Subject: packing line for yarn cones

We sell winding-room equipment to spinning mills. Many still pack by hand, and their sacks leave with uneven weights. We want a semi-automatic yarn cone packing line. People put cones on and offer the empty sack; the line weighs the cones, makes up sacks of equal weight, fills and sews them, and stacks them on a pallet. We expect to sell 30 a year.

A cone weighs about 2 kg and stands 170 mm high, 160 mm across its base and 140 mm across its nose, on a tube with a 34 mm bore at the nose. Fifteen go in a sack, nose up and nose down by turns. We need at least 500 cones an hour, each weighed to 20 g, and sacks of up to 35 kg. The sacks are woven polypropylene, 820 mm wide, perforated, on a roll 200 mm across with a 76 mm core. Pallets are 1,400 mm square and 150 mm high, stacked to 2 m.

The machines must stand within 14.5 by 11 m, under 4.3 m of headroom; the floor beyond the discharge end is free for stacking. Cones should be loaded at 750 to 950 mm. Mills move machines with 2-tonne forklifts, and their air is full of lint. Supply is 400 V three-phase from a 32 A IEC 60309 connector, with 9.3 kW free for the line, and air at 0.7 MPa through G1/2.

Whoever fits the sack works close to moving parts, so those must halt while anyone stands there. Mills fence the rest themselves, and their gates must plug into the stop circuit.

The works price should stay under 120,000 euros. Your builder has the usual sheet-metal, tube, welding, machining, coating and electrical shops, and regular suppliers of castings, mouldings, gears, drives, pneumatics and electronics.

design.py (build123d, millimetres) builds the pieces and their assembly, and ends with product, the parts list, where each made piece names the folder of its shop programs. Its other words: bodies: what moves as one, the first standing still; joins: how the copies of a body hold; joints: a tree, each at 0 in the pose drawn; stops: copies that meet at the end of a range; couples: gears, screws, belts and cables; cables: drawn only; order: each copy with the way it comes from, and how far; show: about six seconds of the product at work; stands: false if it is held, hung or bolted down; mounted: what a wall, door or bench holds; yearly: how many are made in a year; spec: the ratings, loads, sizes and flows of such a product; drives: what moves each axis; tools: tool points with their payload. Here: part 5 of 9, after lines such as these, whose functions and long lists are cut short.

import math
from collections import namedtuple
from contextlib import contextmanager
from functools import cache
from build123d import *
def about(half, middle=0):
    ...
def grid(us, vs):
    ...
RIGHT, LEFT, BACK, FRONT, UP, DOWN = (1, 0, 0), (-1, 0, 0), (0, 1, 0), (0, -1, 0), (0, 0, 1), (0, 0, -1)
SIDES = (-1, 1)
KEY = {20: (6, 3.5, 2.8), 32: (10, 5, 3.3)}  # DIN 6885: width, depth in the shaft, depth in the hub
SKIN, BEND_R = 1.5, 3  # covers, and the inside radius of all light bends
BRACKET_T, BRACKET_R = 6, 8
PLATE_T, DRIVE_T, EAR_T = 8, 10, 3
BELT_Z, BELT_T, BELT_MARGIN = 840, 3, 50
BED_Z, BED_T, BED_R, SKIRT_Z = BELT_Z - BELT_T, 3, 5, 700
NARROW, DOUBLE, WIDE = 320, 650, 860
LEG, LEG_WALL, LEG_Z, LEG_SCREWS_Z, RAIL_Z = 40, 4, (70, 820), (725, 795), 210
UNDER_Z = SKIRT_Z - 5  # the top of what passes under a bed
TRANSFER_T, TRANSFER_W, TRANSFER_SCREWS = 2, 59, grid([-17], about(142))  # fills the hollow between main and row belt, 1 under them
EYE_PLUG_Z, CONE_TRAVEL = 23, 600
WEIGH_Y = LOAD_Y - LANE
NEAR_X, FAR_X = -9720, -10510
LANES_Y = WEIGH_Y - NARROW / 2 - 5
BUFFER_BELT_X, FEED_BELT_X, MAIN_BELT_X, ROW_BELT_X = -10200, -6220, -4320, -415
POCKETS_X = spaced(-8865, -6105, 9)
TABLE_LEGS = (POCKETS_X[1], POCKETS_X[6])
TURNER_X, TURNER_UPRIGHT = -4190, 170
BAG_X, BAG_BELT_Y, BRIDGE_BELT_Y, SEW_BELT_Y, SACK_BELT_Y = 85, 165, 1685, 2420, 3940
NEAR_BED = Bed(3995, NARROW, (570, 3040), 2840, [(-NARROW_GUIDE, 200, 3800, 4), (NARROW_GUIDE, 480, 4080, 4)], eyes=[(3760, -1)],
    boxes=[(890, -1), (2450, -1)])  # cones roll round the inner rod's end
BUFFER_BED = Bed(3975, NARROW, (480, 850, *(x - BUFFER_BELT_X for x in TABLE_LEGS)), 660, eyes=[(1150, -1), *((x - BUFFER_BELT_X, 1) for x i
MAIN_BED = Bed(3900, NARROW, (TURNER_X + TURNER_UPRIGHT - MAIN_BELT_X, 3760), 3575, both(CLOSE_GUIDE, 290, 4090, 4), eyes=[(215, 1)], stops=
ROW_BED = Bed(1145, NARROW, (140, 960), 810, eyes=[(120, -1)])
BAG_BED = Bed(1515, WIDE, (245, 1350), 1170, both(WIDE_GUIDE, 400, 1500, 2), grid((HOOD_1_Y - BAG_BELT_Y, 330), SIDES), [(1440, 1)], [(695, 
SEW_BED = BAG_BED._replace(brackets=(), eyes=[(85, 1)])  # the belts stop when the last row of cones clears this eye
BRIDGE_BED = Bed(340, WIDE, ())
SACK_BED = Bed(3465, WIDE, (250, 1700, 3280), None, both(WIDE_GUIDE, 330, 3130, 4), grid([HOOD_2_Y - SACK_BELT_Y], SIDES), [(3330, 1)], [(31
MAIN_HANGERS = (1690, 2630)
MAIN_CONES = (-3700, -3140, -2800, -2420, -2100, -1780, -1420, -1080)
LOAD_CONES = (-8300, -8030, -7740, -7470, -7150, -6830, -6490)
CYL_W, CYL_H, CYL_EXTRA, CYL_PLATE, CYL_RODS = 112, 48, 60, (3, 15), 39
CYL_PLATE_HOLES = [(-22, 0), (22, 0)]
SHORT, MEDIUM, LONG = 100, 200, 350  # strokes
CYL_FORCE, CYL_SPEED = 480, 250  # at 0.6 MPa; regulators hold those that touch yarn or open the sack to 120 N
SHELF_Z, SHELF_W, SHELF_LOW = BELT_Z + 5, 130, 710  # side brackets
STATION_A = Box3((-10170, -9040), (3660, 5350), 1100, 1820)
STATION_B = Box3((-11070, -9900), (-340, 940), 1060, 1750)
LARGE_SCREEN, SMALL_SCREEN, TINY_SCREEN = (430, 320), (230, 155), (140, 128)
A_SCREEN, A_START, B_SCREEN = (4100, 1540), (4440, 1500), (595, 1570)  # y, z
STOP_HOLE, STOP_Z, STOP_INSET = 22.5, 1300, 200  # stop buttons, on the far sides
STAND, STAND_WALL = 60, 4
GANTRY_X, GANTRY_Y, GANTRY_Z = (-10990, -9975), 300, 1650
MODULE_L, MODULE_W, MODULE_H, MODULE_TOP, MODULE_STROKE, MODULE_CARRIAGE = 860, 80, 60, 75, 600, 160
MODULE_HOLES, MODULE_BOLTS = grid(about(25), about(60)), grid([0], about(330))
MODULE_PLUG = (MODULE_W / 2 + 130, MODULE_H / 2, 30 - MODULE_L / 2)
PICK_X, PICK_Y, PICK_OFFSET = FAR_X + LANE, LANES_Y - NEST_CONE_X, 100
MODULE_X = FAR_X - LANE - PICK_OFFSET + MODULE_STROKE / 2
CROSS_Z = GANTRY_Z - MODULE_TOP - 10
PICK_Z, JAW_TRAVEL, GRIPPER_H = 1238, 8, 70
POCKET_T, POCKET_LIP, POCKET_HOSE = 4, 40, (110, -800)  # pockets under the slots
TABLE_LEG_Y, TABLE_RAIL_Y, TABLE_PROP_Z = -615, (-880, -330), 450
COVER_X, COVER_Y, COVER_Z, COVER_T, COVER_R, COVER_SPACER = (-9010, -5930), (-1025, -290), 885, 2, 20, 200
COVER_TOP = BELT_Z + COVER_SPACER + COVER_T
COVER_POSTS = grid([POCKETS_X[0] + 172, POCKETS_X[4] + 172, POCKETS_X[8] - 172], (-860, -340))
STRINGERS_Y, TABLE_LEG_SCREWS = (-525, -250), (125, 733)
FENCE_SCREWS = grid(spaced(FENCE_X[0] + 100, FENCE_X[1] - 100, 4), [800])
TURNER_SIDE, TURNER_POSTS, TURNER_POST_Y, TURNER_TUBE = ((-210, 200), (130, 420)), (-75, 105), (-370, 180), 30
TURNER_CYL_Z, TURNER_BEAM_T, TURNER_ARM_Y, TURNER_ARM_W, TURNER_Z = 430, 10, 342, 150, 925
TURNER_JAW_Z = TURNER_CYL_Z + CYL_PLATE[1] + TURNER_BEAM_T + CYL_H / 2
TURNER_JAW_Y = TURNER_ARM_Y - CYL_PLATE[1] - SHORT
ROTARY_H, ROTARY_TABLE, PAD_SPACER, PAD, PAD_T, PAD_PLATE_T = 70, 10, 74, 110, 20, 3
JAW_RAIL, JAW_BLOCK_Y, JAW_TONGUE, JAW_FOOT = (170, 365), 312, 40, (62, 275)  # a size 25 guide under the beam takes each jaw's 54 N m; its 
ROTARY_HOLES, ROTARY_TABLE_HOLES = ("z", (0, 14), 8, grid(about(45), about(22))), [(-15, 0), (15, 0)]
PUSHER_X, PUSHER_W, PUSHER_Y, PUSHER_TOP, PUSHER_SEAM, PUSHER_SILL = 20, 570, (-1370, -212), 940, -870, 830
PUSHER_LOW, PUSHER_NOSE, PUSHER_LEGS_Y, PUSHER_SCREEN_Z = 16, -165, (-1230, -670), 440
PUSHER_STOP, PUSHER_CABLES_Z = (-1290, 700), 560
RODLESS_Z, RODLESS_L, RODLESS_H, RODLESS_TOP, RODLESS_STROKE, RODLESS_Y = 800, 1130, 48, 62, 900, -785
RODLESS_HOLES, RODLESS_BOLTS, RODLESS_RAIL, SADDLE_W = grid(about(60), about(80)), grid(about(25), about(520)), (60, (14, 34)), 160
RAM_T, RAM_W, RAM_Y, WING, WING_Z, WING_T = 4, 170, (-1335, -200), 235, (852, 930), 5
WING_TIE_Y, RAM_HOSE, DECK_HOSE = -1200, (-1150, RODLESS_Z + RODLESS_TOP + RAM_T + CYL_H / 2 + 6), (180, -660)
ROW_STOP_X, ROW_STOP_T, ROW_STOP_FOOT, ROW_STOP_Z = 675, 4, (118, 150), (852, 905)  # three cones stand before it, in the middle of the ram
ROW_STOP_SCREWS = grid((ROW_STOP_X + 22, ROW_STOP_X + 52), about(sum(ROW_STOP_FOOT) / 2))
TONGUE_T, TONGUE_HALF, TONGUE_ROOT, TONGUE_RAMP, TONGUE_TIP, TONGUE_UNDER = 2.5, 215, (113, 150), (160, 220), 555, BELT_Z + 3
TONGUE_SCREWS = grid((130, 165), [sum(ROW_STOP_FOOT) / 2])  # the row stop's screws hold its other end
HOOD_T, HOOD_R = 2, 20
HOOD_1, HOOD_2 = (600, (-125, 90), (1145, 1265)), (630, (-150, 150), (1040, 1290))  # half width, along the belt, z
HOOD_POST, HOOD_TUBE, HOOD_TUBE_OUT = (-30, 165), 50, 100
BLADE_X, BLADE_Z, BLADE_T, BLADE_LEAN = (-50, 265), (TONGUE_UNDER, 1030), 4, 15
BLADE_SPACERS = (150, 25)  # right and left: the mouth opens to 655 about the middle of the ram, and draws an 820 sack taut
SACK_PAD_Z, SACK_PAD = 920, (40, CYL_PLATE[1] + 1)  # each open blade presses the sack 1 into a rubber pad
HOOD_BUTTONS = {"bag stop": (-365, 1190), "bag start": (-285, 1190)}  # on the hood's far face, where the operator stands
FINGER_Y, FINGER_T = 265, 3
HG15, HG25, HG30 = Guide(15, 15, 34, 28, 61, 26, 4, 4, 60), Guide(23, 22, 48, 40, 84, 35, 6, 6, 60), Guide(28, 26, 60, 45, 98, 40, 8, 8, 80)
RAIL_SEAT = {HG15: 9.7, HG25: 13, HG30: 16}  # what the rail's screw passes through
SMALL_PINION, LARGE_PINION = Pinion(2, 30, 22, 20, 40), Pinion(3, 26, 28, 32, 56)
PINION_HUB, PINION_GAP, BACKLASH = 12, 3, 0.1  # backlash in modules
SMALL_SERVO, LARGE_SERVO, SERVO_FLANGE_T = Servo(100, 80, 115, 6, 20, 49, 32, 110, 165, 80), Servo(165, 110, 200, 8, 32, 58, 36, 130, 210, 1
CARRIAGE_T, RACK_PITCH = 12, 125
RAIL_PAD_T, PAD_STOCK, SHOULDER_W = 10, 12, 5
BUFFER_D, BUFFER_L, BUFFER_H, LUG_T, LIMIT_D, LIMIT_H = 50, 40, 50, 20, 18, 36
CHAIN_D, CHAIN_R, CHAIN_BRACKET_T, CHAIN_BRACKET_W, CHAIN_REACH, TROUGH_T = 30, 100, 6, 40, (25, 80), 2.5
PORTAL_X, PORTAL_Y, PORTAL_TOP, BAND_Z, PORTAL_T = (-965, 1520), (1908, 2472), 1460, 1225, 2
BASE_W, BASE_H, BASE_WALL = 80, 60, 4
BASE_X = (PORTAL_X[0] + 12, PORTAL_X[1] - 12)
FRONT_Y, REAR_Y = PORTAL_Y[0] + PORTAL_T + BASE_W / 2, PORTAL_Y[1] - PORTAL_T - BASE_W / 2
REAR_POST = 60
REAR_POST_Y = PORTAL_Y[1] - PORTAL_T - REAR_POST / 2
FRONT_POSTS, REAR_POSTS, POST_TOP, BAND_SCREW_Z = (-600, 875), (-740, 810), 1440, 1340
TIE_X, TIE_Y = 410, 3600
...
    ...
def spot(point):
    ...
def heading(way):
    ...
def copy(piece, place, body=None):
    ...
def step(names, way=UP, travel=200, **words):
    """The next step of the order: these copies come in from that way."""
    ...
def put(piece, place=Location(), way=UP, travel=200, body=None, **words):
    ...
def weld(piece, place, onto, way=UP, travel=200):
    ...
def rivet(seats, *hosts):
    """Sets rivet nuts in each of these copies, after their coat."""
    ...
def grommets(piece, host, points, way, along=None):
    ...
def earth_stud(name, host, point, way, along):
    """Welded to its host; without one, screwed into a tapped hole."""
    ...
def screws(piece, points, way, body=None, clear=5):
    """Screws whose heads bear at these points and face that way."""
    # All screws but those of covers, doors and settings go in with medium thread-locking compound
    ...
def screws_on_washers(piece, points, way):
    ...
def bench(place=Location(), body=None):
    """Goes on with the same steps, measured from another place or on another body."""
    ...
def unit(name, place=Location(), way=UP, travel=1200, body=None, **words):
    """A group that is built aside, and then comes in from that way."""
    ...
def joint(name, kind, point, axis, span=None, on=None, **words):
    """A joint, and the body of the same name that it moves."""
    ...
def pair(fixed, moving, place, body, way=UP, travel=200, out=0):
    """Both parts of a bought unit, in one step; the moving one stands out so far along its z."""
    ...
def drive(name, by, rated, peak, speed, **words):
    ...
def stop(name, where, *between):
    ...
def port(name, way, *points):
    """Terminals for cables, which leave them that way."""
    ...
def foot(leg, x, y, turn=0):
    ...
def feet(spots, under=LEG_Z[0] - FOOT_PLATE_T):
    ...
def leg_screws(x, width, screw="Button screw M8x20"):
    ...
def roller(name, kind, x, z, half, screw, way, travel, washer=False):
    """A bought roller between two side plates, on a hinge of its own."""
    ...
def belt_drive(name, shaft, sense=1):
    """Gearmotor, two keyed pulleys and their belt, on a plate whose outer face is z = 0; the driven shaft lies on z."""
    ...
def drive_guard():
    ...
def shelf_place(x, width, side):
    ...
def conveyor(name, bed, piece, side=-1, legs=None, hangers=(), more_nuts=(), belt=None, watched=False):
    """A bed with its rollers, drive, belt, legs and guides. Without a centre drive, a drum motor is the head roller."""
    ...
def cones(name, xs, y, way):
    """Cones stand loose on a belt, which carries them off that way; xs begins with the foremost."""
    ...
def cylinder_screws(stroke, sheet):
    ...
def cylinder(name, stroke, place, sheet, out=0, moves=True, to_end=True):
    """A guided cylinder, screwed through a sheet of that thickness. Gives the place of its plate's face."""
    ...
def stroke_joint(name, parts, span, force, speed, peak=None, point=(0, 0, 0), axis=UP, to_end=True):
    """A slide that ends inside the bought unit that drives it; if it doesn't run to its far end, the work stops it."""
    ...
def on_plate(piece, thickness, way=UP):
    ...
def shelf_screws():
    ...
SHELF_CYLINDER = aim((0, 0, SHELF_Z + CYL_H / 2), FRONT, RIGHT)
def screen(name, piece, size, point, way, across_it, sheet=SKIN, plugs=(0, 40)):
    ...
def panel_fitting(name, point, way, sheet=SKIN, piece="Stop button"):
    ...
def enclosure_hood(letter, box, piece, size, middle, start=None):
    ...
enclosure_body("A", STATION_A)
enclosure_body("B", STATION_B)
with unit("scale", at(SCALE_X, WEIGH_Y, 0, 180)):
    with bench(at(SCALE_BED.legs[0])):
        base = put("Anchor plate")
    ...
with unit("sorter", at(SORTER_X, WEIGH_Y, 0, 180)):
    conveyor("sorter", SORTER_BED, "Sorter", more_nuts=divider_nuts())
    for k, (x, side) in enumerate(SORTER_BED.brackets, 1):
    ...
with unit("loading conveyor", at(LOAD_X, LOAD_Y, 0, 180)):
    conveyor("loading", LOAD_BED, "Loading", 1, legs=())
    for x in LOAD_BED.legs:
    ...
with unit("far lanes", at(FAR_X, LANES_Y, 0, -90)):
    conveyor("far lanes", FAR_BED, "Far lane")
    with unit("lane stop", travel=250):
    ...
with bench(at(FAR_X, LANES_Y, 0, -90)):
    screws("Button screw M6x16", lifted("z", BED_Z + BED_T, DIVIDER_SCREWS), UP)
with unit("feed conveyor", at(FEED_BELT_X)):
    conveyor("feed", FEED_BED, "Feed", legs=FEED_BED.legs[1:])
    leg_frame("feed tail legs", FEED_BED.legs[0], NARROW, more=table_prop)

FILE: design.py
with unit("buffer"):
    with bench(at(BUFFER_BELT_X)):
        conveyor("buffer", BUFFER_BED, "Buffer", legs=BUFFER_BED.legs[:2], more_nuts=fence_nuts())
    with unit("table", way=DOWN, travel=300):
        deck, lows, legs, spots = put("Table deck"), [], [], []
        for x in TABLE_LEGS:
            top = weld("Deck rail", at(x, 0, BED_Z - LEG / 2), [deck], DOWN)
            front = weld("Table leg", at(x, TABLE_LEG_Y), [top], DOWN)
            middle = weld("Table rail", at(x, 0, UNDER_Z - LEG / 2), [front], BACK)
            stub = weld("Stub leg", at(x, -leg_y(NARROW), 0, 180), [middle])
            lows.append(weld("Table rail", at(x, 0, RAIL_Z), [front], BACK))
            back = weld("Leg", at(x, leg_y(NARROW)), [middle, lows[-1]], BACK)
            legs += [stub, back]
            spots += [foot(front, x, TABLE_LEG_Y, 180), foot(back, x, leg_y(NARROW), 180)]
        rivet(stringer_nuts(), *(weld("Table stringer", at(0, y, RAIL_Z), lows, DOWN) for y in STRINGERS_Y))
        rivet(leg_nuts(), *legs)
        rivet(deck_nuts(), deck)
        grommets("Small grommet", deck, lifted("z", BELT_Z, pocket_hoses()), UP)
        feet(spots)
    for x in TABLE_LEGS:
        leg_screws(x, NARROW)
    put("Buffer fence", Location(), BACK)
    screws("Button screw M6x16", lifted("y", NARROW / 2 + COVER_T, FENCE_SCREWS), BACK)
    for k, x in enumerate(POCKETS_X, 1):
        with bench(cylinder(f"pocket {k}", LONG, aim((x, pocket_cylinder_y(), BELT_Z + CYL_H / 2), BACK, LEFT), BED_T), f"pocket {k}"):
            on_plate("Pocket", POCKET_T, BACK)
    step([copy("Cover spacer", at(x, y, BELT_Z)) for x, y in COVER_POSTS], UP, 15)
    with unit("table cover", travel=200):
        cover = put("Table cover")
        for x, way in ((COVER_X[0], LEFT), (COVER_X[1] - COVER_T, RIGHT)):
            weld("Table cover end", at(x), [cover], way)
    screws("Button screw M6x10", lifted("z", COVER_TOP, COVER_POSTS), UP)

with unit("near lane", at(NEAR_X, LANES_Y, 0, -90)):
    conveyor("near lane", NEAR_BED, "Near lane", 1)

with unit("picker", travel=1800):
    beam = put("Gantry beam", at(MODULE_X, GANTRY_Y, GANTRY_Z + STAND / 2))
    for x in GANTRY_X:
        mounted.append(weld("Anchor plate", at(x, GANTRY_Y), [weld("Gantry post", at(x, GANTRY_Y), [beam], DOWN)], DOWN))
    with bench(aim((MODULE_X, GANTRY_Y, GANTRY_Z), RIGHT, FRONT)):
        out = PICK_X - PICK_OFFSET - MODULE_X
        stroke_joint("picker x", pair("Linear module", "Module carriage", Location(), "picker x", BACK, 100, out), (-MODULE_STROKE / 2 - out, MODULE_STROKE / 2 - out), 200, 800,
            600)
        port("picker x", RIGHT, MODULE_PLUG)
        screws("Button screw M8x16", lifted("y", -STAND_WALL, MODULE_BOLTS), FRONT, clear=STAND)
    with bench(at(PICK_X - PICK_OFFSET, GANTRY_Y), "picker x"):
        with unit("picker cross axis", way=DOWN, travel=100):
            put("Cross plate", at(z=CROSS_Z))
            with bench(aim((0, 0, CROSS_Z), BACK, RIGHT)):
                out = PICK_Y - GANTRY_Y
                stroke_joint("picker y", pair("Linear module", "Module carriage", Location(), "picker y", BACK, 100, out), (-MODULE_STROKE / 2 - out, MODULE_STROKE / 2 - out), 200,
                    800, 600)
                screws("Screw M6x20", lifted("y", -10, MODULE_HOLES), FRONT)
        screws("Screw M6x20", [(v, u, CROSS_Z) for u, v in MODULE_HOLES], DOWN)
    with bench(at(PICK_X - PICK_OFFSET, PICK_Y), "picker y"):
        put("Picker bracket", Location(), DOWN)
        screws("Button screw M6x16", lifted("z", CROSS_Z - MODULE_TOP - BRACKET_T, MODULE_HOLES), DOWN)
        with bench(cylinder("picker lift", SHORT, aim((PICK_OFFSET, 0, PICK_Z), DOWN, BACK), BRACKET_T), "picker lift"):
            gripper = [copy("Cone gripper", Location()), *(copy("Gripper finger", at(turn=90 - 90 * s), f"picker finger {k}") for k, s in enumerate(SIDES, 1))]
            step(gripper, UP, 50)
            screws("Button screw M8x16", lifted("z", PLATE_T, CYL_PLATE_HOLES), UP)
            for k, s in enumerate(SIDES, 1):
                stroke_joint(f"picker finger {k}", (gripper[0], gripper[k]), (0, JAW_TRAVEL), 90, 100, point=(0, 0, GRIPPER_H - 15), axis=(0, s, 0))

enclosure_hood("A", STATION_A, "Large screen", LARGE_SCREEN, A_SCREEN, A_START)
enclosure_hood("B", STATION_B, "Small screen", SMALL_SCREEN, B_SCREEN)
cones("loaded cone", LOAD_CONES, WEIGH_Y, LEFT)

def rail(piece, guide, place, length, block, blocks, body, screw):
    """A rail with its blocks at these places along it."""
    with bench(place):
        with unit(f"{piece.lower()} {len(places.get(piece, [])) + 1}", travel=80):
            put(piece)
            names = [put(block, at(x), RIGHT, length - x + guide.length, body) for x in blocks]
        holes = pitched(length, guide.pitch)
        covered = [hole for hole in holes if any(abs(x - hole) < guide.length / 2 + guide.screw for x in blocks)]
        for row in ([hole for hole in holes if hole not in covered], covered):
            screws(screw, lifted("z", RAIL_SEAT[guide], grid(row, [0])), UP)
        benches[-1].steps[-1]["aside"] = dict.fromkeys(names, heading((blocks[0] - blocks[-1] - guide.length - 20, 0, 0)))  # the blocks are slid off the last holes


def block_screws(guide, middles):
    return [(x + u, y + v) for x, y in middles for u, v in block_holes(guide)[3]]


def rack(piece, module, teeth, place, screw):
    with bench(place):
        name = put(piece, Location(), UP, 50)
        screws(screw, lifted("z", 8 * module - 3, rack_holes(module, teeth)), UP)
    return name


def geared_servo(name, piece, servo, pinion_piece, pinion, place, plate, way=DOWN, **words):
    """A servo on a plate, with a keyed pinion beyond the plate; the place's x points to what it meshes with."""
    with bench(place):
        parts = [copy(piece, Location()), copy(f"{piece} shaft", Location(), name)]
        step(parts, way, 80, **words)
        screw, seats = f"Screw M{servo.thread}x30", lifted("z", -SERVO_FLANGE_T, servo_holes(servo))
        if "path" in words:  # in a housing, they pass beside the servo
            for seat in seats:
                aside = math.copysign(60, spot(seat)[0] - spot((0, 0, 0))[0])
                step([copy(screw, aim(seat, DOWN))], path=[[0, 0, 35], [aside, 0, 0], words["path"][-1]])
        else:
            screws(screw, seats, DOWN)
        joint(name, "hinge", (0, 0, 0), UP)
        port(name, LEFT, servo_plug(servo))
        with bench(body=name):
            put(f"Key {KEY[servo.shaft][0]}", at(z=servo.key), RIGHT, 10)
            wheel = put(pinion_piece, at(z=plate + PINION_GAP), UP, 60)
            screws("Set screw M6x10", [(0, servo.shaft / 2 + 10, plate + PINION_GAP + PINION_HUB / 2)], BACK)
    return parts, wheel


def rolls_on(name, slide, way, place, pinion, wheel, bar):
    """The pinion at this place rolls along its rack while the slide goes that way."""
    sense = -round(Plane(place).y_dir.dot(Vector(way)))
    couples.append({"follows": name, "drive": slide, "ratio": sense * 360 / (math.pi * pinion.module * pinion.teeth), "between": [wheel, bar]})


def limit_switches(name, points, way, outward):
    for word, point, s in zip(("first", "second"), points, SIDES):
        put("Limit switch", aim(point, way), way, 12)
        side = Vector(outward) * s
        for label, out in ((f"{name} {word} limit", side), (f"{name} {word} limit onward", -side)):
            port(label, out, Vector(point) + Vector(way) * 10 + out * LIMIT_D / 2)


def buffers(places_of_lugs, piece="Rubber buffer"):
    names = [copy(piece, place) for place in places_of_lugs]
    for name, place in zip(names, places_of_lugs):
        with bench(place):
            step([name], RIGHT, 15)
    return names


with unit("main conveyor", way=RIGHT, travel=300):
    with bench(at(MAIN_BELT_X)):
        conveyor("main", MAIN_BED, "Main", legs=MAIN_BED.legs[1:], hangers=MAIN_HANGERS, more_nuts=transfer_nuts())
    with bench(at(TURNER_X)):
        with unit("turner stand", way=DOWN, travel=300):
            (_, right), (low, high) = TURNER_SIDE
            web = put("Turner web")
            sides = [weld("Turner side", at(0, s * (NARROW / 2 - BED_T - PLATE_T / 2)), [web], (0, s, 0)) for s in SIDES]
            weld("Turner tie", at(right - 25, 0, low + 25), sides, RIGHT)
            for x in TURNER_POSTS:
                bearer = weld("Turner bearer", at(x, 0, high + TURNER_TUBE / 2), sides)
                for y in TURNER_POST_Y if x < 0 else TURNER_POST_Y[:1]:
                    mounted.append(weld("Turner foot", at(x, y), [weld("Turner post", at(x, y), [bearer], DOWN)], DOWN))
            cylinder("turner lift", SHORT, aim((0, 0, TURNER_CYL_Z), UP, FRONT), PLATE_T)
            with unit("turner beam", travel=100, body="turner lift"):
                under = TURNER_CYL_Z + CYL_PLATE[1]
                put("Turner beam", at(z=under))
                for k, s in enumerate(SIDES, 1):
                    rail("Jaw rail", HG25, aim((0, s * JAW_RAIL[0], under), DOWN, (0, s, 0)), JAW_RAIL[1] - JAW_RAIL[0], "Block 25", [JAW_BLOCK_Y - JAW_RAIL[0]], f"turner jaw {k}",
                        "Screw M6x20")
                plates = [cylinder(f"turner jaw {k}", SHORT, aim((0, s * TURNER_JAW_Y, TURNER_JAW_Z), (0, s, 0), (-s, 0, 0)), TURNER_BEAM_T, SHORT) for k, s in enumerate(SIDES, 1)]
            screws("Button screw M8x20", [(v, u, TURNER_JAW_Z - CYL_H / 2) for u, v in CYL_PLATE_HOLES], UP, "turner lift")
        leg_screws(TURNER_UPRIGHT, NARROW, "Button screw M8x12")
        for k, plate in enumerate(plates, 1):
            with bench(plate, f"turner jaw {k}"):
                with unit(f"turner arm {k}", travel=300):
                    block = aim((0, jaw_foot_level(), JAW_BLOCK_Y - TURNER_ARM_Y), BACK, LEFT)
                    weld("Jaw foot", block, [put("Turner arm")], DOWN, 30)
                    with bench(aim((0, TURNER_Z - TURNER_JAW_Z, 0), DOWN, RIGHT)):
                        parts = pair("Rotary actuator", "Rotary table", Location(), f"turner pad {k}")
                        screws("Button screw M8x20", lifted("z", -PLATE_T, ROTARY_HOLES[3]), DOWN)
                        joint(f"turner pad {k}", "hinge", (0, 0, ROTARY_H), UP if k == 1 else DOWN, (0, 180))
                        drive(f"turner pad {k}", parts, 7, 7, 180)
                        with bench(at(z=ROTARY_H + ROTARY_TABLE), f"turner pad {k}"):
                            put("Pad spacer")
                            backing = put("Pad plate", at(z=PAD_SPACER))
                            screws("Screw M6x85", lifted("z", PAD_SPACER + PAD_PLATE_T, ROTARY_TABLE_HOLES), UP)
                            joins.append([put("Pad", at(z=PAD_SPACER + PAD_PLATE_T)), backing, "glue"])
                screws("Button screw M8x20", lifted("z", PLATE_T, CYL_PLATE_HOLES), UP)
                with bench(block):
                    screws("Button screw M6x16", lifted("z", -TURNER_BEAM_T, block_holes(HG25)[3]), DOWN)
cones("matched cone", MAIN_CONES[::-1], 0, RIGHT)

# The row's eye counts three cones in. Then the main belt stops with the fourth on it, and the row belt closes the three up against the stop
with unit("row conveyor", at(ROW_BELT_X), RIGHT, 300):
    conveyor("row", ROW_BED, "Row", more_nuts=row_stop_nuts())
    put("Filling tongue")
    screws("Button screw M6x16", lifted("z", BED_Z + TONGUE_T, TONGUE_SCREWS), UP)
    put("Row stop")
    screws("Screw M6x20", [(x, y, row_stop_seat(y) + ROW_STOP_T) for x, y in ROW_STOP_SCREWS], UP)
with bench(at(transfer_x())):
    put("Transfer plate", Location(), BACK, 350)
    screws("Button screw M6x16", lifted("z", BED_Z + TRANSFER_T, TRANSFER_SCREWS), UP)

with unit("pusher", at(PUSHER_X), FRONT):
    deck, spots = put("Pusher deck"), []
    for y in PUSHER_LEGS_Y:
        top = weld("Pusher rail", at(0, y, RODLESS_Z - 70 - LEG / 2), [deck], DOWN)
        legs = [weld("Table leg", at(s * pusher_leg_x(), y, 0, -90 * s), [top], (s, 0, 0)) for s in SIDES]
        weld("Pusher rail", at(0, y, RAIL_Z), legs, DOWN)
        spots += [foot(leg, s * pusher_leg_x(), y, 90 + 90 * s) for leg, s in zip(legs, SIDES)]
    back = weld("Pusher back", Location(), [deck], BACK)
    rivet(leg_nuts(TABLE_LEG_SCREWS), *legs)
    grommets("Short edge strip", deck, [(*DECK_HOSE, RODLESS_Z)], UP, BACK)
    grommets("Short edge strip", back, [(0, PUSHER_Y[1], PUSHER_CABLES_Z)], BACK, RIGHT)
    feet(spots)
    with bench(aim((0, RODLESS_Y, RODLESS_Z), BACK, LEFT)):
        stroke_joint("pusher", pair("Rodless cylinder", "Rodless carriage", Location(), "pusher", BACK, 100, -RODLESS_STROKE / 2), (0, RODLESS_STROKE), 750, CYL_SPEED)
        port("pusher", LEFT, (-45, 20, RODLESS_L / 2 - 7))
        screws("Button screw M8x12", lifted("y", -BED_T, RODLESS_BOLTS), FRONT)
    with unit("ram", travel=100, body="pusher"):
        ram = put("Ram")
        for wing, way in (("Left wing", LEFT), ("Right wing", RIGHT)):
            weld(wing, Location(), [ram], way)
        grommets("Small grommet", ram, [(RAM_W / 2, *RAM_HOSE)], RIGHT)
        with bench(cylinder("pusher centre", LONG, aim((0, ram_cylinder_y(), RODLESS_Z + RODLESS_TOP + RAM_T + CYL_H / 2), BACK, LEFT), RAM_T), "pusher centre"):
            on_plate("Centre plate", WING_T)
    screws("Button screw M8x12", [(u, RODLESS_Y - RODLESS_STROKE / 2 + v, RODLESS_Z + RODLESS_TOP + RAM_T) for u, v in RODLESS_HOLES], UP, "pusher")
    with unit("pusher cabinet", way=FRONT):
        front = put("Pusher front")
        sides = [weld("Pusher side", at(s * (PUSHER_W - SKIN) / 2), [front], BACK) for s in SIDES]
        roof = weld("Pusher roof", Location(), [front, *sides])
        joins.append([put("Pusher window", Location(), DOWN), roof, "glue"])
        screen("pusher screen", "Tiny screen", TINY_SCREEN, (0, PUSHER_Y[0], PUSHER_SCREEN_Z), FRONT, RIGHT)
        panel_fitting("pusher stop", (-PUSHER_W / 2, *PUSHER_STOP), LEFT)
    for s in SIDES:
        screws("Button screw M8x20", lifted("x", s * PUSHER_W / 2, grid(PUSHER_LEGS_Y[1:], TABLE_LEG_SCREWS)), (s, 0, 0))


def hood(name, size, x, posts, more):
    """A beam on two posts, welded to brackets that go on the skirts of a wide bed."""
    with unit(name, at(x), UP, 500):
        beam, uprights = put(name), []
        for s, (piece, place) in zip(SIDES, posts):
            weld(f"{name} end", at(0, s * (size[0] - HOOD_T / 2)), [beam], (0, s, 0))
            with bench(shelf_place(0, WIDE, s)):
                uprights.append(weld(piece, place, [beam], DOWN, 300))
                weld("Hood shelf", Location(), uprights[-1:], DOWN)
        more(beam, uprights)
    for s in SIDES:
        with bench(shelf_place(x, WIDE, s)):
            shelf_screws()


def bag_hood_fittings(_, posts):
    for (name, place), piece in zip(HOOD_BUTTONS.items(), ("Stop button", "Start button")):
        panel_fitting(name, (HOOD_1[1][1], *place), RIGHT, HOOD_T, piece)
    for s, post in zip(SIDES, posts):
        grommets("Small grommet", post, [(0, s * (WIDE / 2 + HOOD_POST[1]), SHELF_Z + CYL_H / 2)], (0, s, 0))


def centring_fingers(beam, _):
    for s in SIDES:
        weld("Centring finger", Location((0, s * FINGER_Y, (HOOD_2[2][1] - HOOD_T + BELT_Z + 10) / 2), (90 - 90 * s, 0, 0)), [beam], DOWN, 300)


with unit("bag conveyor", at(BAG_X, BAG_BELT_Y, 0, 90), BACK, 450):
    conveyor("bag", BAG_BED, "Bag", more_nuts=strap_nuts(BAG_STRAP_X), watched=True)
    x = BAG_BED.brackets[0][0]
    hood("Bag hood", HOOD_1, x, [("Right hood post", Location()), ("Left hood post", Location())], bag_hood_fittings)
    for k, (s, blade, spacer, length) in enumerate(zip(SIDES, ("Mirrored spreader blade", "Spreader blade"), ("Long", "Short"), BLADE_SPACERS), 1):
        with bench(shelf_place(x, WIDE, s)):
            with unit(f"spreader {k}", path=[heading((0, -250, 0)), heading((-s * 450, 0, 0))]):
                parts = pair("Short cylinder", "Short slide", SHELF_CYLINDER, f"spreader {k}")
                with bench(SHELF_CYLINDER * at(z=CYL_PLATE[1]), f"spreader {k}"):
                    step([copy(f"{spacer} blade spacer", at(u, v)) for u, v in CYL_PLATE_HOLES], UP, 15)
                    with bench(at(z=length)):
                        on_plate(blade, BLADE_T)
            with bench(SHELF_CYLINDER):
                cylinder_screws(SHORT, BRACKET_T)
                port(f"spreader {k}", DOWN, (0, 0, -SHORT - CYL_EXTRA))
                stroke_joint(f"spreader {k}", parts, (0, SHORT), CYL_FORCE, CYL_SPEED)
        with bench(shelf_place(BAG_BED.brackets[-1][0], WIDE, s)):
            with unit(f"sack pad {k}", way=UP, travel=250):
                put("Sack pad plate")
                with bench(aim((0, 0, SACK_PAD_Z), FRONT)):
                    put(f"{spacer} blade spacer", Location(), UP, 15)
                    put("Sack pad", at(z=length), UP, 15)
            shelf_screws()
    put("Bridge frame", Location(), RIGHT, 500)
    with unit("bridge belt", at(BRIDGE_BELT_Y - BAG_BELT_Y)):
        conveyor("bridge", BRIDGE_BED, "Bridge", more_nuts=strap_nuts(BRIDGE_STRAP_X))
    for s in SIDES:
        screws("Button screw M8x20", lifted("y", s * (WIDE / 2 + STRAP_T), strap_screws()), (0, s, 0))

with unit("portal", way=BACK, travel=1500):
    middle = BASE_H / 2
    ends = [put("Portal end sill", at(BASE_X[0] + BASE_W / 2, 0, middle))]
    sills = [weld(piece, at(0, y, middle), ends, RIGHT) for piece, y in (("Portal sill", FRONT_Y), ("Portal sill", REAR_Y), *(("Track", y) for y in TRACKS_Y))]
    weld("Portal end sill", at(BASE_X[1] - BASE_W / 2, 0, middle), sills, RIGHT)
    pads = [weld(f"{word} traverse pad", at(z=BASE_H), [track]) for word, track in zip(("Front", "Rear"), sills[2:])]
    weld("Short chain bracket", at(TRAVERSE_CHAIN_X, TRAVERSE_CHAIN[0], TROUGH_Z[0] + TROUGH_T), [weld("Traverse trough", Location(), [sills[1], sills[3]])])
    mounted += sills[:2]
    weld("Floor tie", at(TIE_X, 0, middle), [sills[1]], BACK)
    earth_stud("portal", sills[1], (PORTAL_EARTH_X, REAR_Y + BASE_W / 2, middle), BACK, RIGHT)
    front_posts = [weld("Front post", at(x, FRONT_Y), [sills[0]]) for x in FRONT_POSTS]
    posts = [weld("Rear post", at(x, REAR_POST_Y), [sills[1]]) for x in REAR_POSTS]
    for x, post in zip(REAR_POSTS, posts):
        weld("Clamp seat", at(x, CLAMP_CYL_Y + CYL_H / 2), [post], FRONT, 100)
    anvil = weld("Anvil", at(0, CLAMP_Y, ANVIL_TOP - BASE_H / 2), posts, FRONT, 100)
    ends = (SEW_TRAVEL + SEW_OVER, -SEW_OVER)
    lugs = [at(SEW_X - end + s * (SEW_HALF + BUFFER_L), RAILS_Y[1], TRAVERSE_Z, 90 + 90 * s) for s, end in zip(SIDES, ends)]
    for place in lugs:
        weld("Stop lug", place, pads[1:])
    for s, post in zip(SIDES, front_posts):
        rivet(band_nuts(FRONT, BASE_W) + roll_nuts(s), post)
    rivet(band_nuts(BACK, REAR_POST), *posts)
    rivet(anvil_nuts(), anvil)

    # Sewing traverse
    length = TRAVERSE_RAIL[1] - TRAVERSE_RAIL[0]
    for y in RAILS_Y:
        rail("Traverse rail", HG25, at(TRAVERSE_RAIL[0], y, TRAVERSE_Z), length, "Block 25", about(SEW_BLOCKS, SEW_X - TRAVERSE_RAIL[0]), "sewing traverse", "Screw M6x20")
    bar = rack("Traverse rack", 2, TRAVERSE_TEETH, at(TRAVERSE_RACK_X, TRAVERSE_PITCH_Y, TRAVERSE_Z), "Screw M6x20")
    limit_switches("traverse", lifted("z", TRAVERSE_Z, TRAVERSE_LIMITS), UP, RIGHT)
    joint("sewing traverse", "slide", (SEW_X, RAILS_Y[0], TRAVERSE_Z + HG25.rail_h / 2), LEFT, ends[::-1])
    with bench(at(SEW_X), "sewing traverse"):
        with unit("sewing stand", travel=1500):
            carriage = put("Sewing carriage")
            stand = weld("Sewing stand", Location(), [carriage])
            earth_stud("stand", stand, (STAND_EARTH[0], SEW_Y[0] + SEW_WALL, STAND_EARTH[1]), BACK, LEFT)
            weld("Long chain bracket", aim((STAND_CHAIN_X, TRAVERSE_CHAIN[0] - CHAIN_REACH[1], TRAVERSE_CHAIN[1] + 2 * CHAIN_R), BACK, RIGHT), [stand], LEFT, 20)
            table = weld("Sewing table", Location(), [stand])
            spool_tray = weld("Spool tray", Location(), [weld("Spool pole", at(*POLE_XY), [table])])
            for x, y in SPOOLS:
                weld("Spool pin", at(x, y, POLE_TOP), [spool_tray], UP, 30)
            put("Stand door", Location(), FRONT, 20)
            screws("Button screw M6x10", lifted("y", SEW_Y[0] - PORTAL_T, STAND_DOOR_SCREWS), FRONT)
            place = aim((0, SEW_PINION_Y, SEW_PLATE_Z + CARRIAGE_T), DOWN, FRONT)
            parts, wheel = geared_servo("traverse pinion", "Small servo", SMALL_SERVO, "Small pinion", SMALL_PINION, place, CARRIAGE_T, path=[[0, 0, 60], [0, 300, 0]])
        screws("Screw M6x20", lifted("z", SEW_PLATE_Z + CARRIAGE_T, block_screws(HG25, sew_blocks())), UP)
        rolls_on("traverse pinion", "sewing traverse", LEFT, place, SMALL_PINION, wheel, bar)
        drive("sewing traverse", parts, 750, 2200, 300, brake=True)
        drive("needle", pair("Sewing head", "Sewing handwheel", Location(), "needle", UP, 100), 2, 4, 9000)
        screws("Screw M8x25", lifted("z", SEW_TOP, HEAD_BOLTS), DOWN)
        joint("needle", "hinge", (HANDWHEEL[0], 2090, HANDWHEEL[1]), BACK)
    for end, buffer in zip(ends, buffers(lugs)):
        stop("sewing traverse", end, carriage, buffer)

    deck = put("Anvil deck", Location(), UP, 50)
    screws("Button screw M6x16", lifted("z", ANVIL_Z, anvil_screws()), UP)

    # Mouth clamp: it comes down by its own 130 N, gets its pressure only over the last 6, and rod locks hold it when the air is dumped.
    # Two cylinders are on one valve, of which the drive counts one
    for k, x in enumerate(REAR_POSTS):
        cylinder("mouth clamp", MEDIUM, aim((x, CLAMP_CYL_Y, CLAMP_CYL_Z), DOWN, RIGHT), PLATE_T, CLAMP_STROKE, moves=k == 0, to_end=False)
    with unit("clamp beam", at(0, CLAMP_BEAM_Y, CLAMP_Z), FRONT, 10, "mouth clamp"):
        joins.append([put("Clamp beam", at(z=BASE_H / 2)), pad := put("Clamp pad", Location(), DOWN), "glue"])
    screws("Button screw M8x16", [(x + u, CLAMP_CYL_Y, CLAMP_Z + BASE_H - BASE_WALL) for x in REAR_POSTS for u, _ in CYL_PLATE_HOLES], DOWN, "mouth clamp")
    stop("mouth clamp", 0, pad, deck)

    # The roll carries woven sacks with their bottoms sewn, hot-perforated from one to the next. It pays out onto the bridge belt, which runs back with the bag belt
    # and takes the web out of the portal; the bag belt's eye starts the count of one length. The operator tears it off there, draws it over tongue and spreaders, steps back and presses start
    chucks = []
    for s, x, plate, chuck in zip(SIDES, ROLL_PLATES, ("Roll motor plate", "Roll end plate"), ("Driven chuck", "Idle chuck")):
        place = aim((x + s * DRIVE_T, ROLL_Y, ROLL_Z), (s, 0, 0), (0, s, 0))
        chucks.append(place * at(turn=180))
        with bench(place):
            with unit(plate.lower(), travel=280 if s < 0 else 90):
                put(plate)
                step([copy(chuck, Location()), copy(f"{chuck} spindle", at(turn=180), "roll")], DOWN, 60)
                screws("Screw M8x25", lifted("z", -DRIVE_T - CHUCK_FLANGE[1], CHUCK_BOLTS), DOWN)
                if s < 0:
                    belt_drive("roll", "roll")
            screws("Screw M8x25", lifted("z", 0, roll_plate_screws(s)), UP)
            if s < 0:
                drive_guard()
    with unit("roll", at(0, ROLL_Y, ROLL_Z), UP, 150, "roll"):
        put("Roll bar")
        for x, way in zip(ROLL_X, (LEFT, RIGHT)):
            if way == RIGHT:
                put("Fabric roll", Location(), RIGHT, 1000)
            with bench(aim((x, 0, 0), way, UP)):
                put("Roll cone", Location(), UP, 750)
                screws("Screw M8x30", [(0, ROLL_BAR / 2 + 30, (ROLL_CONE[0] - ROLL_CONE[1]) / 2)], BACK)
    for s, place in zip(SIDES, chucks):
        with bench(place):
            screws("Screw M6x55", lifted("x", -s * CHUCK_LOCK[1], chuck_lock_thread(-s)[3]), (-s, 0, 0), "roll")

    # Cladding
    with unit("portal cladding", travel=2000):
        pillars = [put("Left pillar")]
        bands = [weld(band, Location(), pillars, RIGHT) for band in ("Front band", "Rear band")]
        pillars.append(weld("Right pillar", Location(), bands, RIGHT))
        for cap, pillar in zip(("Left pillar cap", "Right pillar cap"), pillars):
            weld(cap, Location(), [pillar])
        for s, edge, pillar in zip(SIDES, PORTAL_X, pillars):
            grommets("Large grommet", pillar, [(edge - s * PORTAL_CABLES[0], PORTAL_Y[1], PORTAL_CABLES[1])], BACK)
        rivet(pillar_hatch_nuts(), pillars[1])
        put("Pillar hatch", Location(), RIGHT, 20)
        screws("Button screw M6x16", lifted("x", PORTAL_X[1] + PORTAL_T, PILLAR_HATCH_SCREWS), RIGHT)
        panel_fitting("portal stop", (PORTAL_X[1] - 60, PORTAL_Y[1], STOP_Z - 200), BACK, PORTAL_T)
    screws("Button screw M6x16", [(x, PORTAL_Y[0], BAND_SCREW_Z) for x in FRONT_POSTS], FRONT)
    screws("Button screw M6x16", [(x, PORTAL_Y[1], BAND_SCREW_Z) for x in REAR_POSTS], BACK)
    spools = [copy("Thread spool", at(SEW_X + x, y, POLE_TOP + BRACKET_T), "sewing traverse") for x, y in SPOOLS]
    step(spools, UP, 450)
    joins.extend([spool, spool_tray, "rests"] for spool in spools)

with unit("sewing conveyor", at(BAG_X, SEW_BELT_Y, 0, 90), BACK, 200):
    conveyor("sewing", SEW_BED, "Sewing", belt="Bag belt", watched=True)

with unit("sack conveyor", at(BAG_X, SACK_BELT_Y, 0, 90)):
    conveyor("sack", SACK_BED, "Sack")
    hood("Sack hood", HOOD_2, SACK_BED.brackets[0][0], [("Sack hood post", at(0, HOOD_TUBE_OUT))] * 2, centring_fingers)

with unit("pickup table", at(BAG_X, PICKUP_Y, 0, 90)):
    inner = axle_half(DOUBLE, True)
    for k, x in enumerate(PICKUP_LEGS):
        with unit(f"pickup legs {k + 1}", at(x), RIGHT, 200):
            cross = put("Pickup rail", at(z=RAIL_Z))
            legs = [weld("Pickup leg", at(0, s * (inner - LEG / 2), 0, 90 - 90 * s), [cross], (0, s, 0)) for s in SIDES]
            spots = [foot(leg, 0, s * (inner - LEG / 2), 180 * k) for leg, s in zip(legs, SIDES)]
            rivet(leg_nuts(PICKUP_SCREWS_Z), *legs)
            feet(spots)
        if k == 0:
            step([copy("Pickup side", at(0, inner + DRIVE_T / 2))], BACK)
    put("Pickup side", at(0, -inner - DRIVE_T / 2), FRONT)
    for s in SIDES:
        screws("Screw M8x25", lifted("y", s * (inner + DRIVE_T), grid(PICKUP_LEGS, PICKUP_SCREWS_Z)), (0, s, 0))
    for k, x in enumerate(PICKUP_XS, 1):
        parts = roller(f"pickup roller {k}", "Motor roller" if k % 2 else "Double snub", x, PICKUP_Z, inner + DRIVE_T, "Button screw M8x20", UP, 100)
        if k % 2:
            drive(f"pickup roller {k}", parts, 2, 5, 690)
    put("Sack stop", Location(), RIGHT)
    for s in SIDES:
        screws("Button screw M8x12", lifted("y", s * (inner - SACK_STOP_T), PICKUP_STOP_SCREWS), (0, -s, 0))
    with bench(at(PICKUP_EYE_X, -inner - DRIVE_T / 2, PICKUP_TOP)):
        put("Photo-eye", Location(), UP, 15)
        port("pickup eye", FRONT, (0, -10, EYE_PLUG_Z))


def gripper():
    """Frame, stripper, fork and its cylinder, hung on the wrist's flange."""
    middle = BEAM_Z + BEAM_H / 2
    with unit("gripper frame", way=DOWN, travel=100):
        hub = put("Gripper hub")
        beams = [weld("Gripper beam", at(0, s * BEAM_Y, middle), [hub], DOWN) for s in SIDES]
        for x in (BEAM_X[0] + BEAM_W / 2, BEAM_X[1] - BEAM_W / 2):
            weld("Gripper tie", at(x, 0, middle), beams, DOWN)
        weld("Stripper", Location(), [hub, *beams], DOWN)
        for s, beam in zip(SIDES, beams):
            weld("Fork pad", aim((0, s * BEAM_Y, BEAM_Z), DOWN, RIGHT), [beam], DOWN, 30)
    screws("Screw M6x20", lifted("z", HUB_Z - HUB_T, OUTPUT_BOLTS), DOWN)
    parts = [copy("Fork cylinder", at(z=FORK_CYL_Z)), copy("Fork piston", at(z=FORK_CYL_Z), "fork")]
    step(parts, LEFT, 560)
    screws("Button screw M6x16", [(FORK_CYL_X[1] + BEAM_WALL, u, FORK_CYL_Z + v) for u, v in FORK_CYL_BOLTS], RIGHT, clear=BEAM_W)
    for y in about(BEAM_Y):
        rail("Fork rail", HG15, aim((FORK_RAIL[0], y, FORK_RAIL_Z), DOWN, RIGHT), FORK_RAIL[1] - FORK_RAIL[0], "Block 15", [x - FORK_RAIL[0] for x in FORK_BLOCKS], "fork",
            "Screw M4x16")
    stroke_joint("fork", parts, (0, FORK_STROKE), CYL_FORCE, CYL_SPEED, point=(0, 0, FORK_CYL_Z), axis=LEFT)
    with bench(body="fork"):
        with unit("fork", way=DOWN, travel=400):
            plate = put("Fork plate")
            weld("Fork lug", Location(), [plate])
            posts = [weld("Fork post", at(FORK_POST_X, y), [plate], DOWN) for y in about(FORK_POST_Y)]
            bar = weld("Tine bar", at(FORK_POST_X, 0, TINE_Z + TINE[1] / 2), posts, DOWN)
            for y in TINES_Y:
                weld("Tine", at(0, y, TINE_Z + TINE[1] / 2), [bar], RIGHT)
        screws("Screw M4x16", lifted("z", FORK_PLATE_Z, block_screws(HG15, fork_blocks())), DOWN)
        screws("Screw M8x25", [(FORK_LUG_X - FORK_PLATE_T, 0, FORK_CYL_Z)], LEFT)


def reach_carriage(bar):
    """The carriage with its servo, and the wrist that floats under it. Gives the carriage."""
    top = CARRIAGE_Z + CARRIAGE_T
    with unit("reach carriage", travel=500):
        plate = put("Reach carriage")
        earth_stud("carriage", None, (*CARRIAGE_EARTH, top), UP, RIGHT)
        place = aim((REACH_MOTOR_X, REACH_PINION_Y, top), DOWN, BACK)
        parts, wheel = geared_servo("reach pinion", "Small servo", SMALL_SERVO, "Small pinion", SMALL_PINION, place, CARRIAGE_T)
        rolls_on("reach pinion", "reach", LEFT, place, SMALL_PINION, wheel, bar)
        drive("reach", parts, 750, 2200, 940, brake=True)
        put("Float sensor", at(*FLOAT_SENSOR, top), UP, 55)
        bushes = [copy("Float bush", at(x, y, top)) for x, y in FLOAT_SHAFTS]
        step(bushes, UP, BUSH_L + 10)
        screws("Screw M5x20", lifted("z", FLOAT_TOP, bush_screws()), UP)
        put("Chain angle", Location(), UP, 50)
        screws("Button screw M6x16", lifted("z", top + CHAIN_BRACKET_T, CHAIN_ANGLE_SCREWS), UP)
        joint("float", "slide", (FLOAT_X, FLOAT_Y, top), UP, (0, FLOAT), holds_by="load")
        with bench(body="float"):
            with unit("wrist", way=DOWN, travel=300):
                put("Wrist plate")
                parts = pair("Wrist servo", "Wrist flange", Location(), "wrist", UP, 50)
                screws("Screw M6x20", lifted("z", WRIST_Z + CARRIAGE_T + 10, WRIST_BOLTS), UP)
                step([copy("Float shaft", at(x, y)) for x, y in FLOAT_SHAFTS])
                screws_on_washers("Screw M10x30", lifted("z", WRIST_Z, FLOAT_SHAFTS), DOWN)
            caps = [copy("Float cap", at(x)) for x in about(FLOAT_X)]
            step(caps)
            screws("Screw M10x25", lifted("z", FLOAT_TOP + BRACKET_T, FLOAT_SHAFTS), UP)
            joint("wrist", "hinge", (0, 0, WRIST_Z), UP, (-180, 180), after={"reach": 600})
            drive("wrist", parts, 45, 130, 350)
        stop("float", 0, caps[0], bushes[0])
        stop("float", FLOAT, parts[0], plate)
    screws("Screw M6x20", lifted("z", top, block_screws(HG25, reach_blocks())), UP)
    with bench(body="wrist"):
        gripper()
    return plate


def arm(bar):
    """The lift carriage with the arm's weldment, on the blocks of the column. Gives its two strike plates."""
    middle = ARM_Z - ARM_H / 2
    lugs = [at(x + s * BUFFER_L, REACH_PADS_Y[1][1] - BUFFER_D / 2, REACH_Z, 90 + 90 * s) for s, x in zip(SIDES, REACH_ENDS)]
    with unit("arm", way=LEFT, travel=200):
        plate = put("Lift carriage")
        weld("Rope lug", Location(), [plate], RIGHT)
        strikes = [weld("Strike plate", at(z=z), [plate], way, 20) for z, way in ((LIFT_PLATE_Z[0] - STRIKE_T, DOWN), (LIFT_PLATE_Z[1], UP))]
        weld("Long chain bracket", aim((LIFT_FACE + LIFT_PLATE_T, LIFT_CHAIN_Y, LIFT_CHAIN_Z[1]), RIGHT, UP), [plate], RIGHT, 20)
        earth_stud("arm", plate, (LIFT_FACE, *ARM_EARTH), LEFT, FRONT)
        tubes = [weld("Arm tube", at(0, s * ARM_Y, middle), [plate], LEFT) for s in SIDES]
        weld("Arm tie", at(ARM_TIP + ARM_W / 2, 0, middle), tubes, LEFT)
        for s, arm_tube in zip(SIDES, tubes):
            weld("Arm gusset", at(0, s * ARM_Y), [plate, arm_tube], (0, s, 0))
            weld("Arm stay", at(0, s * (ARM_SIDE + STAY_T / 2)), [plate, arm_tube], (0, s, 0))
            for x, _ in ARM_COVER_SCREWS[:2]:
                weld("Cover tab", at(x, s * (ARM_SIDE + STAY_T / 2)), [arm_tube], (0, s, 0))
        for x, _ in REACH_TROUGH_SCREWS[:2]:
            weld("Trough post", at(x, -ARM_SIDE - STAY_T / 2), tubes[:1], FRONT)
        weld("Narrow reach pad", at(z=ARM_Z), tubes[:1])
        pad = weld("Wide reach pad", at(z=ARM_Z), tubes[1:])
        for place in lugs:
            weld("Stop lug", place, [pad])
        place = aim((LIFT_FACE, LIFT_PINION_Y, LIFT_PINION_Z), RIGHT, FRONT)
        parts, wheel = geared_servo("lift pinion", "Lift servo", LARGE_SERVO, "Large pinion", LARGE_PINION, place, LIFT_PLATE_T)
        rolls_on("lift pinion", "lift", UP, place, LARGE_PINION, wheel, bar)
        drive("lift", parts, 1750, 5200, 815, brake=True)
        with bench(at(WHEEL_X - ROPE_R, 0, LIFT_PLATE_Z[1] - 10)):
            put("Rope terminal", Location(), UP, 35)
            put("Nut M12", aim((0, 0, -ROPE_LUG_T), DOWN), DOWN, 20)
    screws("Screw M8x25", lifted("x", LIFT_FACE, block_screws(HG30, lift_blocks())), LEFT)
    for y in about(REACH_RAILS_Y):
        rail("Reach rail", HG25, at(REACH_RAIL[0], y, REACH_Z), REACH_RAIL[1] - REACH_RAIL[0], "Block 25", about(REACH_BLOCKS, WRIST_X - REACH_RAIL[0]), "reach", "Screw M6x20")
    reach_rack = rack("Reach rack", 2, REACH_TEETH, at(REACH_RACK_X, REACH_PITCH_Y, REACH_Z, 180), "Screw M6x20")
    limit_switches("reach", lifted("z", REACH_Z, REACH_LIMITS), UP, RIGHT)
    ends = buffers(lugs)
    joint("reach", "slide", (WRIST_X, REACH_RAILS_Y, REACH_Z + HG25.rail_h / 2), LEFT, REACH_TRAVEL)
    with bench(at(WRIST_X), "reach"):
        carriage = reach_carriage(reach_rack)
    for end, buffer in zip(REACH_TRAVEL[::-1], ends):
        stop("reach", end, carriage, buffer)
    with unit("reach trough", travel=320):
        y, z = REACH_CHAIN[0]
        weld("Short chain bracket", at(REACH_CHAIN_X, y, z - CHAIN_REACH[0]), [put("Reach trough")], UP, 70)
    screws("Screw M4x8", lifted("y", TROUGH_T - ARM_SIDE, REACH_TROUGH_SCREWS), BACK)
    with unit("arm cover", travel=600):
        place = Location((ARM_COVER_X[0], 0, ARM_COVER_TOP[0]), (0, -math.degrees(ARM_SLOPE), 0))
        near = put("Near arm cover", place)
        weld("Arm cover end", place, [near, weld("Far arm cover", place, [near], BACK)], LEFT)
    for s in SIDES:
        screws("Button screw M6x10", lifted("y", s * (ARM_SIDE + STAY_T + SKIN), ARM_COVER_SCREWS), (0, s, 0))
    return strikes


def column():
    """The column with its counterweight, wheel, rails and rack. Gives the rack and the two buffers."""
    lugs = [aim((PAD_X, LIFT_BUFFER_Y, z + end + s * (STRIKE_T + LIFT_BUFFER[1])), LEFT, (0, 0, -s)) for s, z, end in zip(SIDES, LIFT_PLATE_Z, LIFT_TRAVEL)]
    with unit("column", travel=300):
        mast = put("Column", at(COLUMN_X))
        weld("Column flange", Location(), [mast], DOWN)
        pads = [weld(piece, aim((PAD_X + RAIL_PAD_T, 0, 0), LEFT, UP), [mast], LEFT) for piece in ("Rail pad", "Upper rail pad")]
        for place, pad in zip(lugs, pads):
            weld("Lift lug", place, [pad], LEFT)
        weld("Short chain bracket", aim((LIFT_CHAIN_X[0], COLUMN / 2, LIFT_CHAIN_Z[0]), BACK, UP), [mast], BACK, 20)
        with unit("counterweight", at(WHEEL_X + ROPE_R, 0, WEIGHT_TOP), UP, COLUMN_TOP - WEIGHT_TOP + WEIGHT[2] + 50, "counterweight"):
            put("Counterweight")
            put("Rope terminal", Location(), UP, 35)
            put("Weight shoe")
            screws_on_washers("Screw M10x30", lifted("z", SHOE_T, SHOE_SCREWS), UP)
            put("Weight shoe", at(z=-WEIGHT[2] - SHOE_T), DOWN)
            screws_on_washers("Screw M10x30", lifted("z", -WEIGHT[2] - SHOE_T, SHOE_SCREWS), DOWN)
        joint("counterweight", "slide", (COLUMN_X, 0, WEIGHT_TOP), DOWN, LIFT_TRAVEL)
        couples.append({"follows": "counterweight", "drive": "lift", "ratio": 1, "cable": True})
        # With the weight on its prop bar the cap comes off: rope, terminal and shoes are reached from the top
        with unit("column cap", travel=60):
            cap = put("Column cap")
            for s in SIDES:
                weld("Wheel ear", at(0, s * (EAR_Y + CAP_T / 2)), [cap])
            walls = [at(COLUMN_X, 0, 0, turn) * at(0, COLUMN / 2) for turn in (0, -90)]
            for place in walls:
                weld("Cap tab", place * at(0, -COLUMN_WALL), [cap], DOWN, 20)
        for place in walls:
            with bench(place):
                screws("Button screw M8x16", lifted("y", 0, CAP_SCREWS), BACK)
        with unit("rope wheel", aim((WHEEL_X, 0, WHEEL_Z), FRONT, RIGHT), UP, 200):
            wheel = put("Rope wheel", body="rope wheel")
            inner, outer = pair("Wheel bearing inner", "Wheel bearing outer", at(z=-BEARING_6204[2] / 2), "rope wheel", UP, 30)
            joins.append([put("Circlip", at(z=BEARING_6204[2] / 2), UP, 20, "rope wheel"), wheel, "snap"])
            axle = put("Wheel axle", Location(), UP, 50)
            put("Wheel spacer", Location(), UP, 30)
            put("Wheel spacer", aim((0, 0, 0), DOWN), DOWN, 30)
            joins.extend([[outer, wheel, "press"], [inner, axle, "press"]])
        for s in SIDES:
            screws("Screw M10x25", [(WHEEL_X, s * (EAR_Y + CAP_T), WHEEL_Z)], (0, s, 0))
        joint("rope wheel", "hinge", (WHEEL_X, 0, WHEEL_Z), BACK)  # idles under the rope
        for y in about(LIFT_RAILS_Y):
            rail("Lift rail", HG30, aim((PAD_X, y, LIFT_RAIL[0]), LEFT, UP), LIFT_RAIL[1] - LIFT_RAIL[0], "Block 30", [z - LIFT_RAIL[0] for z in LIFT_BLOCKS_Z], "lift",
                "Screw M8x25")
        bar = rack("Lift rack", 3, LIFT_TEETH, aim((PAD_X, LIFT_PITCH_Y, LIFT_RACK_Z), LEFT, UP), "Screw M8x30")
        limit_switches("lift", [(PAD_X, y, z) for z, y in LIFT_LIMITS], LEFT, UP)
        ends = buffers(lugs, "Lift buffer")
    screws_on_washers("Screw M16x40", lifted("z", COLUMN_Z, COLUMN_BOLTS), UP)
    return bar, ends


with unit("palletizer", at(*SLEW_AT), RIGHT, 300):
    middle = sum(FRAME_Z) / 2
    plate = put("Base plate")
    sides = [weld("Base side", at(x, 0, middle), [plate], DOWN) for x in about(FRAME_X)]
    earth_stud("palletizer", sides[0], (-FRAME_X - FRAME_W / 2, 0, middle), LEFT, BACK)
    for s in SIDES:
        weld("Outrigger", at(turn=90 - 90 * s), [weld("Base end", at(0, s * FRAME_Y, middle), [plate, *sides], DOWN)], DOWN)
    feet([(x, s * OUTRIGGER_Y, 90 * s) for s in SIDES for x in OUTRIGGER_FEET], FRAME_Z[0] - OUTRIGGER_T)
    joint("slew", "hinge", (0, 0, TURN_Z), UP, (-225, 45))
    with bench(body="slew"):
        with unit("turntable", travel=100):
            table = put("Turntable")
            guard = weld("Gear guard", Location(), [table], DOWN, 60)
            weld("Gear guard", aim((0, 0, sum(GEAR_GUARD_Z)), DOWN, RIGHT), [table, guard], DOWN, 60)
            parts, wheel = geared_servo("slew pinion", "Slew servo", LARGE_SERVO, "Large pinion", LARGE_PINION, aim((SLEW_MOTOR_X, 0, FLANGE_Z), DOWN, LEFT), TABLE_T)
            race = [copy("Slewing ring gear", at(z=RING_Z), "line"), copy("Slewing ring race", at(z=RING_Z))]
            step(race, DOWN, 80)
            screws("Screw M12x65", lifted("z", RING_Z + 6, RING_INNER_BOLTS), DOWN)
        screws("Screw M12x40", lifted("z", FRAME_Z[1], RING_OUTER_BOLTS), DOWN, "line")
        couples.append({"follows": "slew pinion", "drive": "slew", "ratio": -RING_TEETH / LARGE_PINION.teeth, "between": [wheel, race[0]]})
        drive("slew", parts, 1400, 2100, 58, brake=True)  # the amplifier limits the peak. At full reach the sack sees 0.26 g, toward the stripper: the wrist turns only over the pallet
        lift_rack, ends = column()
        joint("lift", "slide", (PAD_X - HG30.rail_h / 2, LIFT_RAILS_Y, LIFT_PINION_Z), UP, LIFT_TRAVEL)
        with bench(body="lift"):
            strikes = arm(lift_rack)
        for end, strike, buffer in zip(LIFT_TRAVEL, strikes, ends):
            stop("lift", end, strike, buffer)

def wired(cabinet, devices, boards):
    """Units and boards on a panel whose face is z = 0."""
    for k, (name, x, y) in enumerate(devices):
        width, height, depth = DEVICES[name]
        label = f"{cabinet} {name.lower()} {[device[0] for device in devices[:k + 1]].count(name)}"
        row = [u for u in (0, -20, 20, -40, 40, -60, 60, -80, 80, -100, 100) if abs(u) < width / 2]
        for s, word in zip(SIDES, ("below", "above")):
            port(f"{label} {word}", (0, s, 0), *((x + u, y + s * height / 2, z) for z in (0.65 * depth - 8, 0.65 * depth - 28) for u in row))
    for k, (x, y) in enumerate(boards, 1):
        z = BOARD_SPACER + BOARD_T + 5
        port(f"{cabinet} board {k} supply", LEFT, (x - BOARD[0] / 2 + 2, y, z))
        for word, (u, s) in zip(("sensors", "inputs", "coils", "outputs"), grid(about(20), SIDES)):
            port(f"{cabinet} board {k} {word}", (0, s, 0), (x + u, y + s * (BOARD[1] / 2 - 2), z))
    behind_bar = [device for device in devices if device[0] in ("Feed breaker", "Control breaker")]  # they go in beside the bar that takes the door's screws
    step([copy(name, at(x, y)) for name, x, y in behind_bar], path=[[0, -120, 0], [-120, 0, -70], [0, -300, 0]])
    step([copy(name, at(x, y)) for name, x, y in devices if (name, x, y) not in behind_bar], UP, 400)
    screws("Screw M4x8", [(x + u, y + v, EAR_T) for name, x, y in devices for u, v in device_holes(name)], UP)
    spots = [(x + u, y + v) for x, y in boards for u, v in BOARD_HOLES]
    step([copy("Board spacer", at(x, y)) for x, y in spots], UP, 10)
    step([copy("Interface board", at(x, y, BOARD_SPACER)) for x, y in boards], UP, 30)
    screws("Screw M3x6", lifted("z", BOARD_SPACER + BOARD_T, spots), UP)


LINE_FACE = aim((sum(LINE_CABINET_X) / 2, LINE_CABINET_Y[1] - CABINET_T - PANEL_DEPTH, sum(LINE_CABINET_Z) / 2), FRONT, RIGHT)
TOWER_FACE = aim((sum(TOWER_X) / 2, TOWER_Y[1] - CABINET_T - PANEL_DEPTH, TOWER_PANEL_Z), FRONT, RIGHT)

with unit("line cabinet", way=FRONT, travel=600):
    shell = put("Line cabinet")
    plate = weld("Line panel", LINE_FACE, [shell], FRONT, 400)
    with bench(LINE_FACE):
        earth_stud("line panel", plate, (*LINE_PANEL_EARTH, 0), UP, RIGHT)
    weld("Line inlet end", at(LINE_CABINET_X[0] + CABINET_T / 2), [shell], LEFT)
    weld("Line cabinet end", at(LINE_CABINET_X[1] - CABINET_T / 2), [shell], RIGHT)
    earth_stud("line cabinet", shell, (LINE_EARTH[0], LINE_CABINET_Y[0] + 100, LINE_CABINET_Z[0] + CABINET_T), UP, RIGHT)
    rivet(mullion_nuts(), weld("Line mullion", Location(), [shell], FRONT))
    grommets("Entry plate", shell, lifted("z", LINE_CABINET_Z[1], LINE_SLOTS), UP, RIGHT)
    screen("line fan", "Filter fan", FILTER, (LINE_CABINET_X[0], *LINE_FILTERS[0]), LEFT, FRONT, CABINET_T, [40])
    screen("line outlet", "Outlet filter", FILTER, (LINE_CABINET_X[1], *LINE_FILTERS[1]), RIGHT, BACK, CABINET_T, ())
screws("Button screw M8x20", lifted("z", LINE_CABINET_Z[0] + CABINET_T, grid(LINE_CABINET_SCREWS, STRINGERS_Y)), UP)
with bench(LINE_FACE):
    wired("line", LINE_DEVICES, LINE_BOARDS)
screen("mains", "Mains inlet", INLET, (LINE_CABINET_X[0], *INLET_AT), LEFT, FRONT, CABINET_T, (0, 22))
screen("isolator", "Isolator", INLET, (LINE_CABINET_X[0], *ISOLATOR_AT), LEFT, FRONT, CABINET_T, about(20))
panel_fitting("air", (LINE_CABINET_X[0], *AIR_INLET_AT), LEFT, CABINET_T, "Air inlet")
with unit("line door", way=FRONT, travel=100):
    earth_stud("line door", put("Line door"), (LINE_EARTH[0], LINE_CABINET_Y[0], LINE_EARTH[1]), BACK, RIGHT)
screws("Button screw M8x20", lifted("y", LINE_CABINET_Y[0] - CABINET_T, LINE_LOCKS), FRONT)
